**Background**

People who take several medicines a day lose track of which doses they have taken. Many are elderly, with weak fingers. A pharmacy chain wants a weekly pill organizer: sorted once a week, then used at four dose times a day, at home or out. It will be sold as a cheap household aid.

**Goals**

- Seven days of four doses, each dose opened on its own.
- One day's doses can be taken along in a pocket, within 140 × 35 × 35 mm, and stay shut without the rest.
- A dose not yet taken can be seen without opening anything.
- Each dose has at least 15 mL of room and an opening at least 18 mm across, for a fingertip.
- A cover opens with 3 to 10 N at its edge, and swings at least 100° with the whole week in place.
- A day comes out with a straight pull of 5 N at most. It doesn't fall out when the set is turned over, or come out when a cover is opened.

**Constraints**

- Whole set: at most 230 × 160 × 40 mm and 300 g empty.
- Up to 10 g of tablets a dose. Covers stay shut upside down, and when a filled day drops 0.75 m from a table.
- A shut cover bears a thumb pressed hard on it, 50 N.
- Five years of weekly use, indoors, including damp bathrooms.
- Whatever touches tablets is fit for food contact.
- Day and dose names are printed later; leave a flat face for each dose.
- Child resistance and a moisture-tight seal are not required.
- 200,000 sets a year, at a factory cost of at most €2.00 a set, including tooling spread over three years.

The designer's answer:

**What the brief asks in numbers**

- 28 covers a set is 5.6 million a year. Anything fitted to a cover by hand is paid for 5.6 million times.
- A cover opens about twice a week, once to fill and once to take the dose: 2 × 52 × 5 = 520 openings.
- Tablets push on an inverted cover with only 0.1 N. The thumb's 50 N and the drop are the hard cases.

**Arranging 28 doses**

1. *Seven day boxes stand side by side in an open tray, each with four compartments in a row.* Four strips of seven, one per dose time, would not let a day leave on its own. A two-by-two day box fails on the pocket width: (35 − 3 of walls − 1.2 of divider) / 2 = 15.4 mm of opening, under the 18 needed.

2. *A compartment is 22 × 29.3 mm at the rim and 27.4 deep.* With 1° of draft it averages about 21.5 × 28.8 mm, which gives 16.9 mL less its rounded corners' share of 17.0. The box is 25 × 123.8 mm at its rim, with 1.5 mm walls and 1.2 mm dividers.

3. *The boxes are 29 mm apart.* The 4 mm between rims takes one box's hinge (0.8) and its neighbour's lift lip (1.3), and leaves 1.9 mm for a fingernail. The size limit would allow about 4 mm more pitch. I keep the tray short instead, at the cost of finger room.

**A lid with nothing to fit**

4. *Box, lids and hinges are one polypropylene moulding.* Separate lids on pins would mean 5.6 million lids to fit each year, and the cost target rules that out. Polypropylene makes a durable living hinge, comes in food-contact grades, and in its natural colour is translucent.

5. *The hinge is a web 0.3 mm thick and 22 mm long.* Shut, it forms half a loop of 0.8 mm outer radius, flush with the lid's top and side. Its skin stretches 0.15 / 0.65 = 23%, which is why the webs are folded while warm: that draws the polymer across the fold.

6. *The lid is a shallow cap 2.6 mm high with a flat top 1.5 mm thick.* It sits 0.1 mm above the rim, so a thumb presses it onto the box and not onto the hinge. For 50 N over a 10 mm patch on a 23.2 mm span, the moment is 50 × (23.2/4 − 10/8) = 228 N·mm. Across a 29.7 mm lid that averages 20 MPa, where polypropylene yields at about 30. A 1.2 mm top would see 32 MPa.

**Staying shut for a week without creeping**

7. *Each lid clicks over a spring tongue.* A press-fit lid stays strained all week, and polypropylene creeps until it is loose. Here two 0.6 mm slits free a tongue 7 mm wide in the right wall. Its barb stands inside the lid and overlaps a keeper bar in the lip by 0.6 mm. At rest nothing is strained.

8. *The tongue is 7 mm from root to barb and 1.5 thick.* If it gave the whole 0.6 mm, its root would strain 3 × 1.5 × 0.6 / (2 × 7²) = 2.8%, for a moment. The barb's underside lies 30° from level. Tongue, keeper and hinge all give, and I estimate about 4.8 N at the lip. Tolerances can deepen the overlap to 0.6 + 0.2 = 0.8 mm, so the chamfers that let a lid click shut span 0.3 on the barb + 0.55 on the keeper = 0.85 mm. With 0.3 on both, the tightest lids would not shut.

**Holding a box that must also lift out**

9. *Split ribs on the tray floor grip the boxes.* Plain bays would drop their boxes when turned over. Each of the 12 ribs is two leaves, 6 mm long and 1.2 thick at the root, each with a nose that rests unstrained in a notch of the box. The 1.8 mm between leaves lets both bend 0.8 mm at once.

10. *A ramp sets the pull.* It rises 2.5 mm over the nose's 0.8. At an estimated 1.35 N/mm a leaf and friction of 0.25, four noses need 4 × 0.8 × 1.35 × 0.62 = 2.7 N. An end box has two noses and bears on two pads of the end wall: about 1.9 N. Leaves 12 mm long would double both, and 5.4 N is over the limit.

11. *The tray is high-impact polystyrene.* It shrinks about 0.5%, or 1 mm over the tray's length; polypropylene at 1.6% would shrink over 3 mm and warp more easily. A leaf's root strains 3 × 1.2 × 0.8 / (2 × 15²) = 0.64%, or about 13 MPa.

12. *The tray is 25.5 mm high, with 2 mm walls and floor.* The boxes stand 8.1 mm above it, to be gripped by their ends. A 7 mm rear ledge stiffens the wall and gives a hold. The front wall has a rounded rib at each bay.

**Making it**

- Day box: 1.4 million a year, injection moulded with lids lying open, four to a shot. Two slides form the barbs, slits, lip slots and notches, so nothing is stripped off the steel. The melt enters under the body and crosses each web at right angles.
- Tray: injection moulded, parted just under the rounded rim. Pins reach up through 24 small floor windows to form the undersides of the noses.
- Both have even outer walls with 1° of draft, and a 0.8 mm dimple below for the gate's vestige.
- Bought parts: none.

**Putting it together**

1. Fold each lid over while the box is warm, and press it until it clicks.
2. Let the tray cool flat.
3. Push the boxes down into their bays, hinges to the left. Their rounded feet push the noses aside. Any order works.
4. Check that every lid opens and holds.

**Check against the brief**

- Seven days of four doses, opened singly: met.
- Day in a pocket: size met, 123.8 × 27.1 × 31.6 mm. Staying shut there is to be tested once each tongue has a guard, since a pinch on a tongue can free its lid.
- Dose visible: to be tested. The lid is translucent, not clear, and a lone tablet lies over 25 mm below it. If it can't be made out, the day box needs a clearer grade.
- Room and opening: met, 16.9 mL and 22 mm.
- Opening force, 3 to 10 N: met by the estimate at the usual overlap, about 4.8 N, and 4.8 × 0.8 / 0.6 = 6.4 N at the tightest. With lid and box both at their loosest, a barb of 0.5 mm would keep 0.3 mm of overlap and open at 4.8 × 0.3 / 0.6 = 2.4 N. This one keeps 0.4 mm, and 4.8 × 0.4 / 0.6 = 3.2 N, which is too close to 3 to call met on an estimate. It must be measured on the first mouldings, and the barb's underside laid nearer level if it falls short.
- Swing: met, 120° beside a shut neighbour.
- Pull-out, 5 N at most: met by the estimate. With a filled box's own 0.6 N on top, an inner bay needs 2.7 + 0.6 = 3.3 N and an end bay 1.9 + 0.6 = 2.5 N, which leaves room for more friction than I guessed.
- Set turned over: met by the estimate. A filled box weighs 0.6 N against at least 1.9 N.
- Box stays in as a lid opens: missed by the estimate. A lid's usual 4.8 N exceeds the 2.7 + 0.2 = 2.9 N that draws an empty box from an inner bay, and the 1.9 + 0.2 = 2.1 N from an end one. Pulled by a lip, a box can rise about 4 mm at that end before it binds, and pulled near its middle it may not bind at all. Each box needs a catch to the tray at both ends, freed by the fingers that grip it there to lift it out. How it springs, where it hooks and how it is moulded are still to be worked out, and the model that follows lacks it. It must be drawn, and the hold tested at every lid, before the moulds are ordered.
- Whole set: met, 204 × 136.4 × 33.6 mm.
- Mass: met. 7 × 23 + 93 = 254 g, say 260.
- Shut upside down: met by the estimate, 0.1 N against at least 3.2 N.
- Drop of 0.75 m: to be tested. Tolerances can cut the catch's overlap to 0.4 mm.
- 50 N thumb: to be tested; 20 MPa is an average, and the peak is higher. That peak must be worked out too, and the top made thicker than 1.5 mm if it nears 30.
- Five years: to be tested; 520 openings is light duty for such a hinge.
- Damp rooms: met, no metal.
- Food contact: met with a food-contact grade of polypropylene.
- Flat face for print: met, at least 25.5 × 28.1 mm on each lid.
- Cost: not costed. One-piece boxes, two moulds and no bought parts serve it. Material, moulding, folding 28 lids a set and tooling spread over 600,000 sets must be summed against €2.00 before the moulds are ordered.

**Weak spots**

- In the tray, only a nail or the edge of a fingertip fits under a lip. Weak fingers must try it before release; if they can't lift a lid, the 29 mm pitch must grow.
- The empty set weighs 2.5 N, less than a lid's catch, so a hand must steady it.
- A pinch of about 12 N right on a tongue frees its lid. For the pocket, the wall needs a raised guard beside each tongue, which isn't in the model yet.
- The slits let in dust and moisture, and spills run through the floor windows.
- The lids' short skirts and the hinge roots have no draft, and the leaves only 0.5°.

design.py (build123d, millimetres) builds the pieces and their assembly, and ends with product, the parts list, where each made piece names the folder of its shop programs. Its other words: bodies: what moves as one, the first standing still; joints: a tree, each at 0 in the pose drawn; stops: copies that meet at the end of a range; followers: pushed along until they touch; order: each copy with the way it comes from, and how far; show: about six seconds of the product at work; comes_out: pulls right out; limbs: a latch, tab or flap that bends as part of its piece; carries: the load of its use; yearly: how many are made in a year; spec: the ratings, loads, sizes and flows of such a product.

FILE: design.py
"""Weekly pill organizer: seven day boxes, each with four lids on living hinges, standing in a tray."""
from math import pi, radians, tan

from build123d import *


DAYS = ("Sun", "Mon", "Tue", "Wed", "Thu", "Fri", "Sat")  # left to right
DOSES = ("bed", "eve", "noon", "morn")  # front to back
DAY_PITCH, DOSE_PITCH = 29, 30.5
DAY_X = [(i - (len(DAYS) - 1) / 2) * DAY_PITCH for i in range(len(DAYS))]
DOSE_Y = [(i - (len(DOSES) - 1) / 2) * DOSE_PITCH for i in range(len(DOSES))]
SECTIONS = [Plane.XZ.offset(y) for y in DOSE_Y]  # across each compartment
DRAFT = 1
SLOPE = tan(radians(DRAFT))

# Day box, measured at its rim
BOX_W, BOX_H, BOX_R = 25, 28.9, 2
BOX_WALL, DIVIDER = 1.5, 1.2
CELL_R, CELL_FLOOR_R, BOX_FOOT_R = 1.8, 1.2, 1.4
CELL_W, CELL_L = BOX_W - 2 * BOX_WALL, DOSE_PITCH - DIVIDER
BOX_L = len(DOSES) * DOSE_PITCH - DIVIDER + 2 * BOX_WALL

# Lids: shallow caps with one rounded outline, whose right side overhangs the wall as a lift lip
LID_H, LID_R, LID_EDGE_R, LID_GAP, LIP = 2.6, 3.5, 0.8, 0.8, 1.3
LID_T, SKIRT, SEAT = 1.5, 1.2, 0.9
SEAM = 0.1  # between a shut lid and the rim
LID_Z = BOX_H + SEAM
LID_TOP = LID_Z + LID_H
SWING, SWING_IN_TRAY = 180, 120

# Living hinges: the lid's rounded left edge runs on as a thin web, and curls under to a root on the wall
HINGE_L, HINGE_GAP = 22, 0.3
WEB, NECK_R, ROOT_T = 0.3, 0.5, 1
HINGE_X, HINGE_Z = -BOX_W / 2, LID_TOP - LID_EDGE_R  # the centre of the fold
FOLD = pi * (LID_EDGE_R - WEB / 2)  # the length of the web; all but its neck is the land, 1.5 long
ROOT_H = HINGE_Z - LID_EDGE_R + WEB - BOX_H

# Catches. A spring tongue of the right wall rises inside each lid, and its barb clicks over the keeper, the bar
# under a slot in the lip. Nothing is strained while the lid is shut, and about 4.8 N at the lip opens it.
TONGUE_W, TONGUE_L, SLIT = 7, 7, 0.6
TONGUE_FLEX, CLICK = 5.5, 2  # degrees: of the tongue, and of the lid as it passes the barb
BARB, LAND, LEAD_IN = 0.6, 0.1, 0.3  # the overlap, the barb's blunt tip and its chamfer
HOLD_ANGLE = 30  # of the barb's underside, from level
HOLD_SLOPE = tan(radians(HOLD_ANGLE))
POCKET_W, POCKET_L, POCKET_H = 2.5, 8, 1.8
KEEPER_H, KEEPER_PLAY = 0.8, 0.05
KEEPER_LEAD_IN = 0.55  # with the barb's chamfer, spans the tightest catch's overlap of 0.8
KEEPER_X = BOX_W / 2 + LIP - SKIRT
BARB_X, BARB_Z = KEEPER_X + BARB, LID_Z + KEEPER_H + KEEPER_PLAY + HOLD_SLOPE * BARB  # its tip
TONGUE_Z, TONGUE_TOP = BARB_Z - TONGUE_L, BARB_Z + LAND + LEAD_IN

# Tray, measured at its rim
TRAY_H, TRAY_WALL, TRAY_R = 25.5, 2, 3
TRAY_FOOT_R, RIM_R, LEDGE = 1, 0.6, 7
FRONT_RIB_R, FRONT_RIB_H, FRONT_BLEND_R = 2.5, 1.2, 0.5
ROOT_R, LEDGE_R = 0.5, 1.5
END_PLAY = 0.3  # at each end of a box
PAD, PAD_L = 0.5, 12  # hold the outer boxes off the end walls
BOX_FLARE = 2 * SLOPE * (TRAY_WALL + BOX_H - TRAY_H)  # what a box widens above the tray
TRAY_L = (len(DAYS) - 1) * DAY_PITCH + BOX_W - BOX_FLARE + 2 * (PAD + TRAY_WALL)
TRAY_W = BOX_L - BOX_FLARE + 2 * (END_PLAY + TRAY_WALL)
LIFT = 40  # a box is clear of its neighbours

# Split floor ribs between the bays. Each half is a leaf spring, whose nose rests unstrained in a notch of the box,
# where a divider backs its wall. A straight pull of about 2.7 N (1.9 in an end bay) draws the box up past its noses.
RIB_L, RIB_W, RIB_H, RIB_DRAFT = 6, 4.2, 17, 0.5
LEAF_T, LEAF_TOP_R = 1.2, 0.4
LEAF_FLEX = 4.5  # degrees
NOSE, NOSE_L, NOSE_Z, RAMP = 0.8, 3, 15, 2.5
NOTCH_L = 4.5
WINDOW_W, SHUT_OFF = 2.5, 3  # the mould reaches under each nose through the floor
RIB_X = [x + DAY_PITCH / 2 for x in DAY_X[:-1]]
RIB_Y = (-DOSE_PITCH, DOSE_PITCH)
PAD_X = DAY_X[-1] + BOX_W / 2 - SLOPE * BOX_H
RAMP_Z = NOSE_Z - RAMP
RAMP_X = (DAY_PITCH - BOX_W) / 2 + SLOPE * (BOX_H - RAMP_Z)  # from the middle of a rib to the box, at the foot of the ramp

# A dimple under each piece keeps the gate's vestige off the face that it stands on
DIMPLE_D, DIMPLE = 4.5, 0.8
UP = (Align.CENTER, Align.CENTER, Align.MIN)


def nose_length(z):
    """A nose and its window narrow upward, so that the mould's halves shut on a slope."""
    return NOSE_L + 2 * tan(radians(SHUT_OFF)) * (NOSE_Z - z)


def rib_noses():
    """The two noses of a split rib, each with a ramp below and a lead-in on top"""
    with BuildPart() as noses:
        for x, z in ((RIB_W / 2, 0), (RAMP_X, RAMP_Z), (RAMP_X + NOSE, NOSE_Z), ((RIB_W - LEAF_T) / 2, RIB_H)):
            with BuildSketch(Plane.XY.offset(z)):
                Rectangle(2 * x, nose_length(z))
        loft(ruled=True)
        with BuildSketch():
            Rectangle(RIB_W - LEAF_T, RIB_L)
        extrude(amount=RIB_H, mode=Mode.SUBTRACT)
    return noses.part


def nose_windows():
    """The room under each nose, down through the floor"""
    lean = (RAMP_X - RIB_W / 2) / RAMP_Z
    with BuildPart() as window:
        for width, z in ((WINDOW_W, -TRAY_WALL), (1.5 * NOSE, NOSE_Z)):
            with BuildSketch(Plane.XY.offset(TRAY_WALL + z)), Locations((RIB_W / 2 + lean * z, 0)):
                Rectangle(width, nose_length(z), align=(Align.MIN, Align.CENTER))
        loft()
    return [Pos(x, y) * Rot(Z=turn) * window.part for x in RIB_X for y in RIB_Y for turn in (0, 180)]


def make_tray():
    rim = Plane.XY.offset(TRAY_H)
    ribs = [(x, y, TRAY_WALL) for x in RIB_X for y in RIB_Y]
    noses, windows = rib_noses(), nose_windows()
    with BuildPart() as tray:
        # Body, with a rounded rib on the front wall at each bay
        with BuildSketch(rim) as plan:
            RectangleRounded(TRAY_L, TRAY_W, TRAY_R)
            with Locations([(x, -TRAY_W / 2 + FRONT_RIB_R - FRONT_RIB_H) for x in DAY_X]):
                Circle(FRONT_RIB_R)
            fillet(plan.vertices().group_by(Axis.Y)[0].sort_by(Axis.X)[1:-1], FRONT_BLEND_R)
        extrude(amount=-TRAY_H, taper=DRAFT)
        fillet(tray.edges().group_by(Axis.Z)[0], TRAY_FOOT_R)
        # Rear ledge, with a fillet under it
        with BuildSketch(rim), Locations((0, LEDGE / 2)):
            RectangleRounded(TRAY_L, TRAY_W + LEDGE, TRAY_R)
        extrude(amount=-TRAY_WALL, taper=DRAFT)
        with BuildSketch(Plane.YZ), Locations((TRAY_W / 2 - SLOPE * TRAY_H / 2 + LEDGE_R, TRAY_H - TRAY_WALL - LEDGE_R)):
            Rectangle(LEDGE_R, LEDGE_R, align=(Align.MAX, Align.MIN))
            Circle(LEDGE_R, mode=Mode.SUBTRACT)
        extrude(amount=TRAY_L / 2 - TRAY_R, both=True)
        # Well and rounded rim
        with BuildSketch(rim):
            RectangleRounded(TRAY_L - 2 * TRAY_WALL, TRAY_W - 2 * TRAY_WALL, TRAY_R - TRAY_WALL)
        extrude(amount=TRAY_WALL - TRAY_H, taper=DRAFT, mode=Mode.SUBTRACT)
        fillet(tray.edges().group_by(Axis.Z)[-1], RIM_R)
        # Split floor ribs, their noses and the windows under them
        with BuildSketch(Plane.XY.offset(TRAY_WALL)), Locations([rib[:2] for rib in ribs]), GridLocations(RIB_W - LEAF_T, 0, 2, 1):
            SlotOverall(RIB_L, LEAF_T, rotation=90)
        extrude(amount=RIB_H, taper=RIB_DRAFT)
        fillet(tray.edges(Select.LAST).group_by(Axis.Z)[-1], LEAF_TOP_R)
        fillet(tray.faces().filter_by(Plane.XY).group_by(Axis.Z)[1].edges(), ROOT_R)
        add(windows, mode=Mode.SUBTRACT)
        with Locations(ribs):
            add(noses)
        # Pads on the end walls, in line with the ribs
        with BuildSketch(Plane.XY.offset(TRAY_WALL)), GridLocations(2 * PAD_X + LEAF_T, 2 * DOSE_PITCH, 2, 2):
            Rectangle(LEAF_T, PAD_L)
        extrude(amount=RIB_H, taper=DRAFT)
        Cone(DIMPLE_D / 2, DIMPLE_D / 2 - DIMPLE, DIMPLE, align=UP, mode=Mode.SUBTRACT)
    return tray.part


def hinge_section(shut):
    """The web and its root, about the centre of the fold: half a loop when shut, and flat in the mould"""
    with BuildSketch() as hinge:
        if shut:
            Circle(LID_EDGE_R)
            Circle(LID_EDGE_R - WEB, mode=Mode.SUBTRACT)
            split(bisect_by=Plane.YZ, keep=Keep.BOTTOM)
        else:
            with Locations((0, -LID_EDGE_R)):
                Rectangle(FOLD, WEB, align=(Align.MAX, Align.MIN))
        with Locations((0, BOX_H - HINGE_Z)):
            Rectangle(ROOT_T, ROOT_H, align=Align.MIN)
        fillet(hinge.vertices().sort_by_distance((0, -LID_EDGE_R))[0], NECK_R)
    return Pos(HINGE_X, HINGE_Z) * hinge.sketch


def tongue_slits():
    """The two round-ended slits that free each tongue from the right wall"""
    with BuildPart() as slits:
        with BuildSketch(Plane.YZ.offset(BOX_W / 2)), Locations([(y, BARB_Z) for y in DOSE_Y]), GridLocations(TONGUE_W + SLIT, 0, 2, 1):
            SlotCenterToCenter(2 * TONGUE_L, SLIT, rotation=90)
        extrude(amount=BOX_WALL + BARB, both=True)
    return slits.part


def shut_lids():
    """The four lids of a day box, lying over the rim."""
    with BuildPart() as lids:
        with BuildSketch(Plane.XY.offset(LID_Z)) as plan:
            with Locations(((LIP - LID_EDGE_R) / 2, 0)):
                Rectangle(LID_EDGE_R + BOX_W + LIP, BOX_L)
            with GridLocations(0, DOSE_PITCH, 1, len(DOSES) - 1):
                Rectangle(2 * BOX_W, LID_GAP, mode=Mode.SUBTRACT)
            fillet(plan.vertices(), LID_R)
        extrude(amount=LID_H)
        fillet(lids.edges().group_by(Axis.Z)[-1], LID_EDGE_R)
        # Hollow underside, whose right skirt is wide enough to lie on the wall
        with BuildSketch(Plane.XY.offset(LID_Z)) as hollow:
            add(plan.sketch_local)
            offset(amount=-SKIRT)
            add(Pos(-SEAT, 0) * hollow.sketch_local, mode=Mode.INTERSECT)
        extrude(amount=LID_H - LID_T, mode=Mode.SUBTRACT)
        # The left edge is round below too, so that its corners roll on the rim
        with BuildSketch(Plane.XZ), Locations((HINGE_X, LID_Z + LID_EDGE_R)):
            Rectangle(LID_H, LID_H, align=Align.MAX)
            Circle(LID_EDGE_R, mode=Mode.SUBTRACT)
        extrude(amount=BOX_L, both=True, mode=Mode.SUBTRACT)
        # Room for the hinge between those corners
        with BuildSketch(*SECTIONS), Locations((HINGE_X, HINGE_Z)):
            Rectangle(LID_H, 2 * LID_H, align=(Align.MAX, Align.CENTER))
            with Locations((0, LID_EDGE_R - WEB)):
                SlotOverall(2 * LID_H, 2 * (LID_EDGE_R - WEB), rotation=90, align=(Align.MAX, Align.CENTER))
            with Locations((0, LID_Z + ROOT_H - HINGE_Z)):
                Rectangle(ROOT_T + HINGE_GAP, ROOT_H, align=(Align.MIN, Align.MAX))
        extrude(amount=HINGE_L / 2 + HINGE_GAP, both=True, mode=Mode.SUBTRACT)
        # A pocket for each tongue, a lead-in under the keeper and a slot over it
        with BuildSketch(*SECTIONS), Locations((KEEPER_X, LID_Z)):
            Rectangle(POCKET_W, POCKET_H, align=(Align.MAX, Align.MIN))
            Polygon((0, 0), (KEEPER_LEAD_IN, 0), (0, KEEPER_LEAD_IN), align=None)
            with Locations((0, KEEPER_H)):
                Rectangle(SKIRT, POCKET_H - KEEPER_H, align=Align.MIN)
        extrude(amount=POCKET_L / 2, both=True, mode=Mode.SUBTRACT)
    return lids.part


def make_day_box(shut=True):
    """Shut as in use, or as moulded, with the lids lying flat open."""
    lids, hinge, slits = shut_lids(), hinge_section(shut), tongue_slits()
    if not shut:
        lids = Pos(-FOLD, 0, 0) * lids.rotate(Axis((HINGE_X, 0, HINGE_Z), (0, -1, 0)), SWING)
    with BuildPart() as box:
        with BuildSketch(Plane.XY.offset(BOX_H)):
            RectangleRounded(BOX_W, BOX_L, BOX_R)
        extrude(amount=-BOX_H, taper=DRAFT)
        fillet(box.edges().group_by(Axis.Z)[0], BOX_FOOT_R)
        # Compartments
        with BuildSketch(Plane.XY.offset(BOX_H)), Locations([(0, y) for y in DOSE_Y]):
            RectangleRounded(CELL_W, CELL_L, CELL_R)
        extrude(amount=BOX_WALL - BOX_H, taper=DRAFT, mode=Mode.SUBTRACT)
        fillet(box.edges(Select.LAST).group_by(Axis.Z)[0], CELL_FLOOR_R)
        # Tongues, with their barbs above the rim
        with BuildSketch(*SECTIONS):
            Polygon((CELL_W / 2, BOX_H), (BOX_W / 2, BOX_H), (BOX_W / 2, BARB_Z - HOLD_SLOPE * (BARB_X - BOX_W / 2)), (BARB_X, BARB_Z),
                    (BARB_X, BARB_Z + LAND), (BARB_X - LEAD_IN, TONGUE_TOP), (CELL_W / 2 + LEAD_IN, TONGUE_TOP), align=None)
        extrude(amount=TONGUE_W / 2, both=True)
        add(slits, mode=Mode.SUBTRACT)
        # Notches for the tray's noses, in both long walls
        with BuildSketch(*[Plane.XZ.offset(y) for y in RIB_Y]), Locations((DAY_PITCH / 2 - RAMP_X - NOSE, NOSE_Z)):
            Polygon((0, 0), (2 * NOSE, -2 * RAMP), (2 * NOSE, RAMP), (0, RAMP / 4), align=None)
            mirror(about=Plane.YZ)
        extrude(amount=NOTCH_L / 2, both=True, mode=Mode.SUBTRACT)
        Cone(DIMPLE_D / 2, DIMPLE_D / 2 - DIMPLE, DIMPLE, align=UP, mode=Mode.SUBTRACT)
        # Hinges and lids
        with BuildSketch(*SECTIONS):
            add(hinge)
        extrude(amount=HINGE_L / 2, both=True)
        add(lids)
    return box.part


if __name__ == "__main__":
    tray, day_box = make_tray(), make_day_box()
    assembly = Compound(children=[
        Location((0, 0, 0)) * tray,  # Tray-1
        *[Location((x, 0, TRAY_WALL)) * day_box for x in DAY_X],  # Day box
    ])

BOXES = {day: f"Day box-{i + 1}" for i, day in enumerate(DAYS)}
CELLS = [(day, dose, x, y) for day, x in zip(DAYS, DAY_X) for dose, y in zip(DOSES, DOSE_Y)]
# A lid's web unrolls and has no fixed axis, so the two turn as one, about the middle of the lid's edge
# Its box needs lifting only to open it past SWING_IN_TRAY
LIDS = [{"name": f"{day} {dose}", "of": BOXES[day],
         "box": [[-DAY_PITCH / 2, y - DOSE_PITCH / 2 - BOX_WALL * (dose == DOSES[0]), BOX_H + SEAM / 2],
                 [DAY_PITCH / 2, y + DOSE_PITCH / 2 + BOX_WALL * (dose == DOSES[-1]), LID_TOP + SEAM]],
         "at": [x + HINGE_X, y, TRAY_WALL + LID_Z + LID_H / 2], "axis": [0, -1, 0], "range": [0, SWING], "after": {f"lift {day}": LIFT}}
        for day, dose, x, y in CELLS]
TONGUES = [{"name": f"{day} {dose} tongue", "of": BOXES[day],
            "box": [[CELL_W / 2 - BARB, y - (TONGUE_W + SLIT) / 2, TONGUE_Z],
                    [BARB_X + KEEPER_PLAY, y + (TONGUE_W + SLIT) / 2, TONGUE_TOP + KEEPER_PLAY / 2]],
            "at": [x + (BOX_W - BOX_WALL) / 2, y, TRAY_WALL + TONGUE_Z], "axis": [0, -1, 0], "range": [0, TONGUE_FLEX]}
           for day, dose, x, y in CELLS]
# The leaves on each side of a bay; the end bays have the tray's wall on one side
SIDES = [(f"leaf {'left' if side < 0 else 'right'} of {day}", day, x + side * DAY_PITCH / 2, side)
         for day, x in zip(DAYS, DAY_X) for side in (-1, 1) if x + side * DAY_PITCH / 2 in RIB_X]
LEAF_REACH = DOSE_PITCH + RIB_L / 2 + ROOT_R
LEAVES = [{"name": name, "of": "Tray-1",
           "box": [[min(x, x - side * RIB_W), -LEAF_REACH, TRAY_WALL + ROOT_R], [max(x, x - side * RIB_W), LEAF_REACH, TRAY_H]],
           "at": [x - side * (RIB_W - LEAF_T) / 2, 0, TRAY_WALL + ROOT_R], "axis": [0, side, 0], "range": [0, LEAF_FLEX]}
          for name, _, x, side in SIDES]


def open_and_shut(day, doses, angle):
    """The tongues give as the keepers pass their barbs, on the way up and on the way down."""
    poses = ((CLICK, TONGUE_FLEX, 0.2), (angle, 0, 0.9), (CLICK, TONGUE_FLEX, 0.7), (0, 0, 0.1))
    return [{"move": {f"{day} {dose}{part}": turn for dose in doses for part, turn in (("", lid), (" tongue", tongue))}, "seconds": seconds}
            for lid, tongue, seconds in poses]


product = {
    "name": "Weekly pill organizer",
    "yearly": 200000,
    "pieces": {
        "Tray": {"folder": "tray", "material": "HIPS", "finish": "white plastic"},
        "Day box": {"folder": "day_box", "material": "PP", "finish": "translucent white plastic"},
    },
    "bodies": {"tray": ["Tray-1"], **{day: [copy] for day, copy in BOXES.items()}},
    "joints": [{"name": f"lift {day}", "type": "slide", "on": "tray", "moves": day, "at": [x, 0, TRAY_WALL],
                "axis": [0, 0, 1], "range": [0, LIFT], "comes_out": True} for day, x in zip(DAYS, DAY_X)],
    "stops": [{"joint": f"lift {day}", "at": 0, "between": [copy, "Tray-1"]} for day, copy in BOXES.items()]
    + [{"joint": lid["name"], "at": 0, "between": [lid["name"], lid["of"]]} for lid in LIDS],
    "limbs": TONGUES + LIDS + LEAVES,
    "followers": [{"joint": name, "between": [name, BOXES[day]], "toward": -1} for name, day, _, _ in SIDES],
    # The boxes go in with their lids shut, and any order will do
    "order": [{"put": ["Tray-1"]}, *[{"put": [BOXES[day]], "from": [0, 0, 1], "travel": LIFT} for day in reversed(DAYS)]],
    "show": [
        *open_and_shut("Mon", DOSES[:1], SWING_IN_TRAY),
        {"move": {"lift Wed": LIFT}, "seconds": 1.1},
        *open_and_shut("Wed", DOSES, SWING),
        {"move": {"lift Wed": 0}, "seconds": 1},
    ],
    "carries": [{"on": [BOXES["Wed"]], "newtons": 50}],  # a thumb that presses hard on a lid
    "spec": {"size": [204, 136, 34], "grams": 260},
}
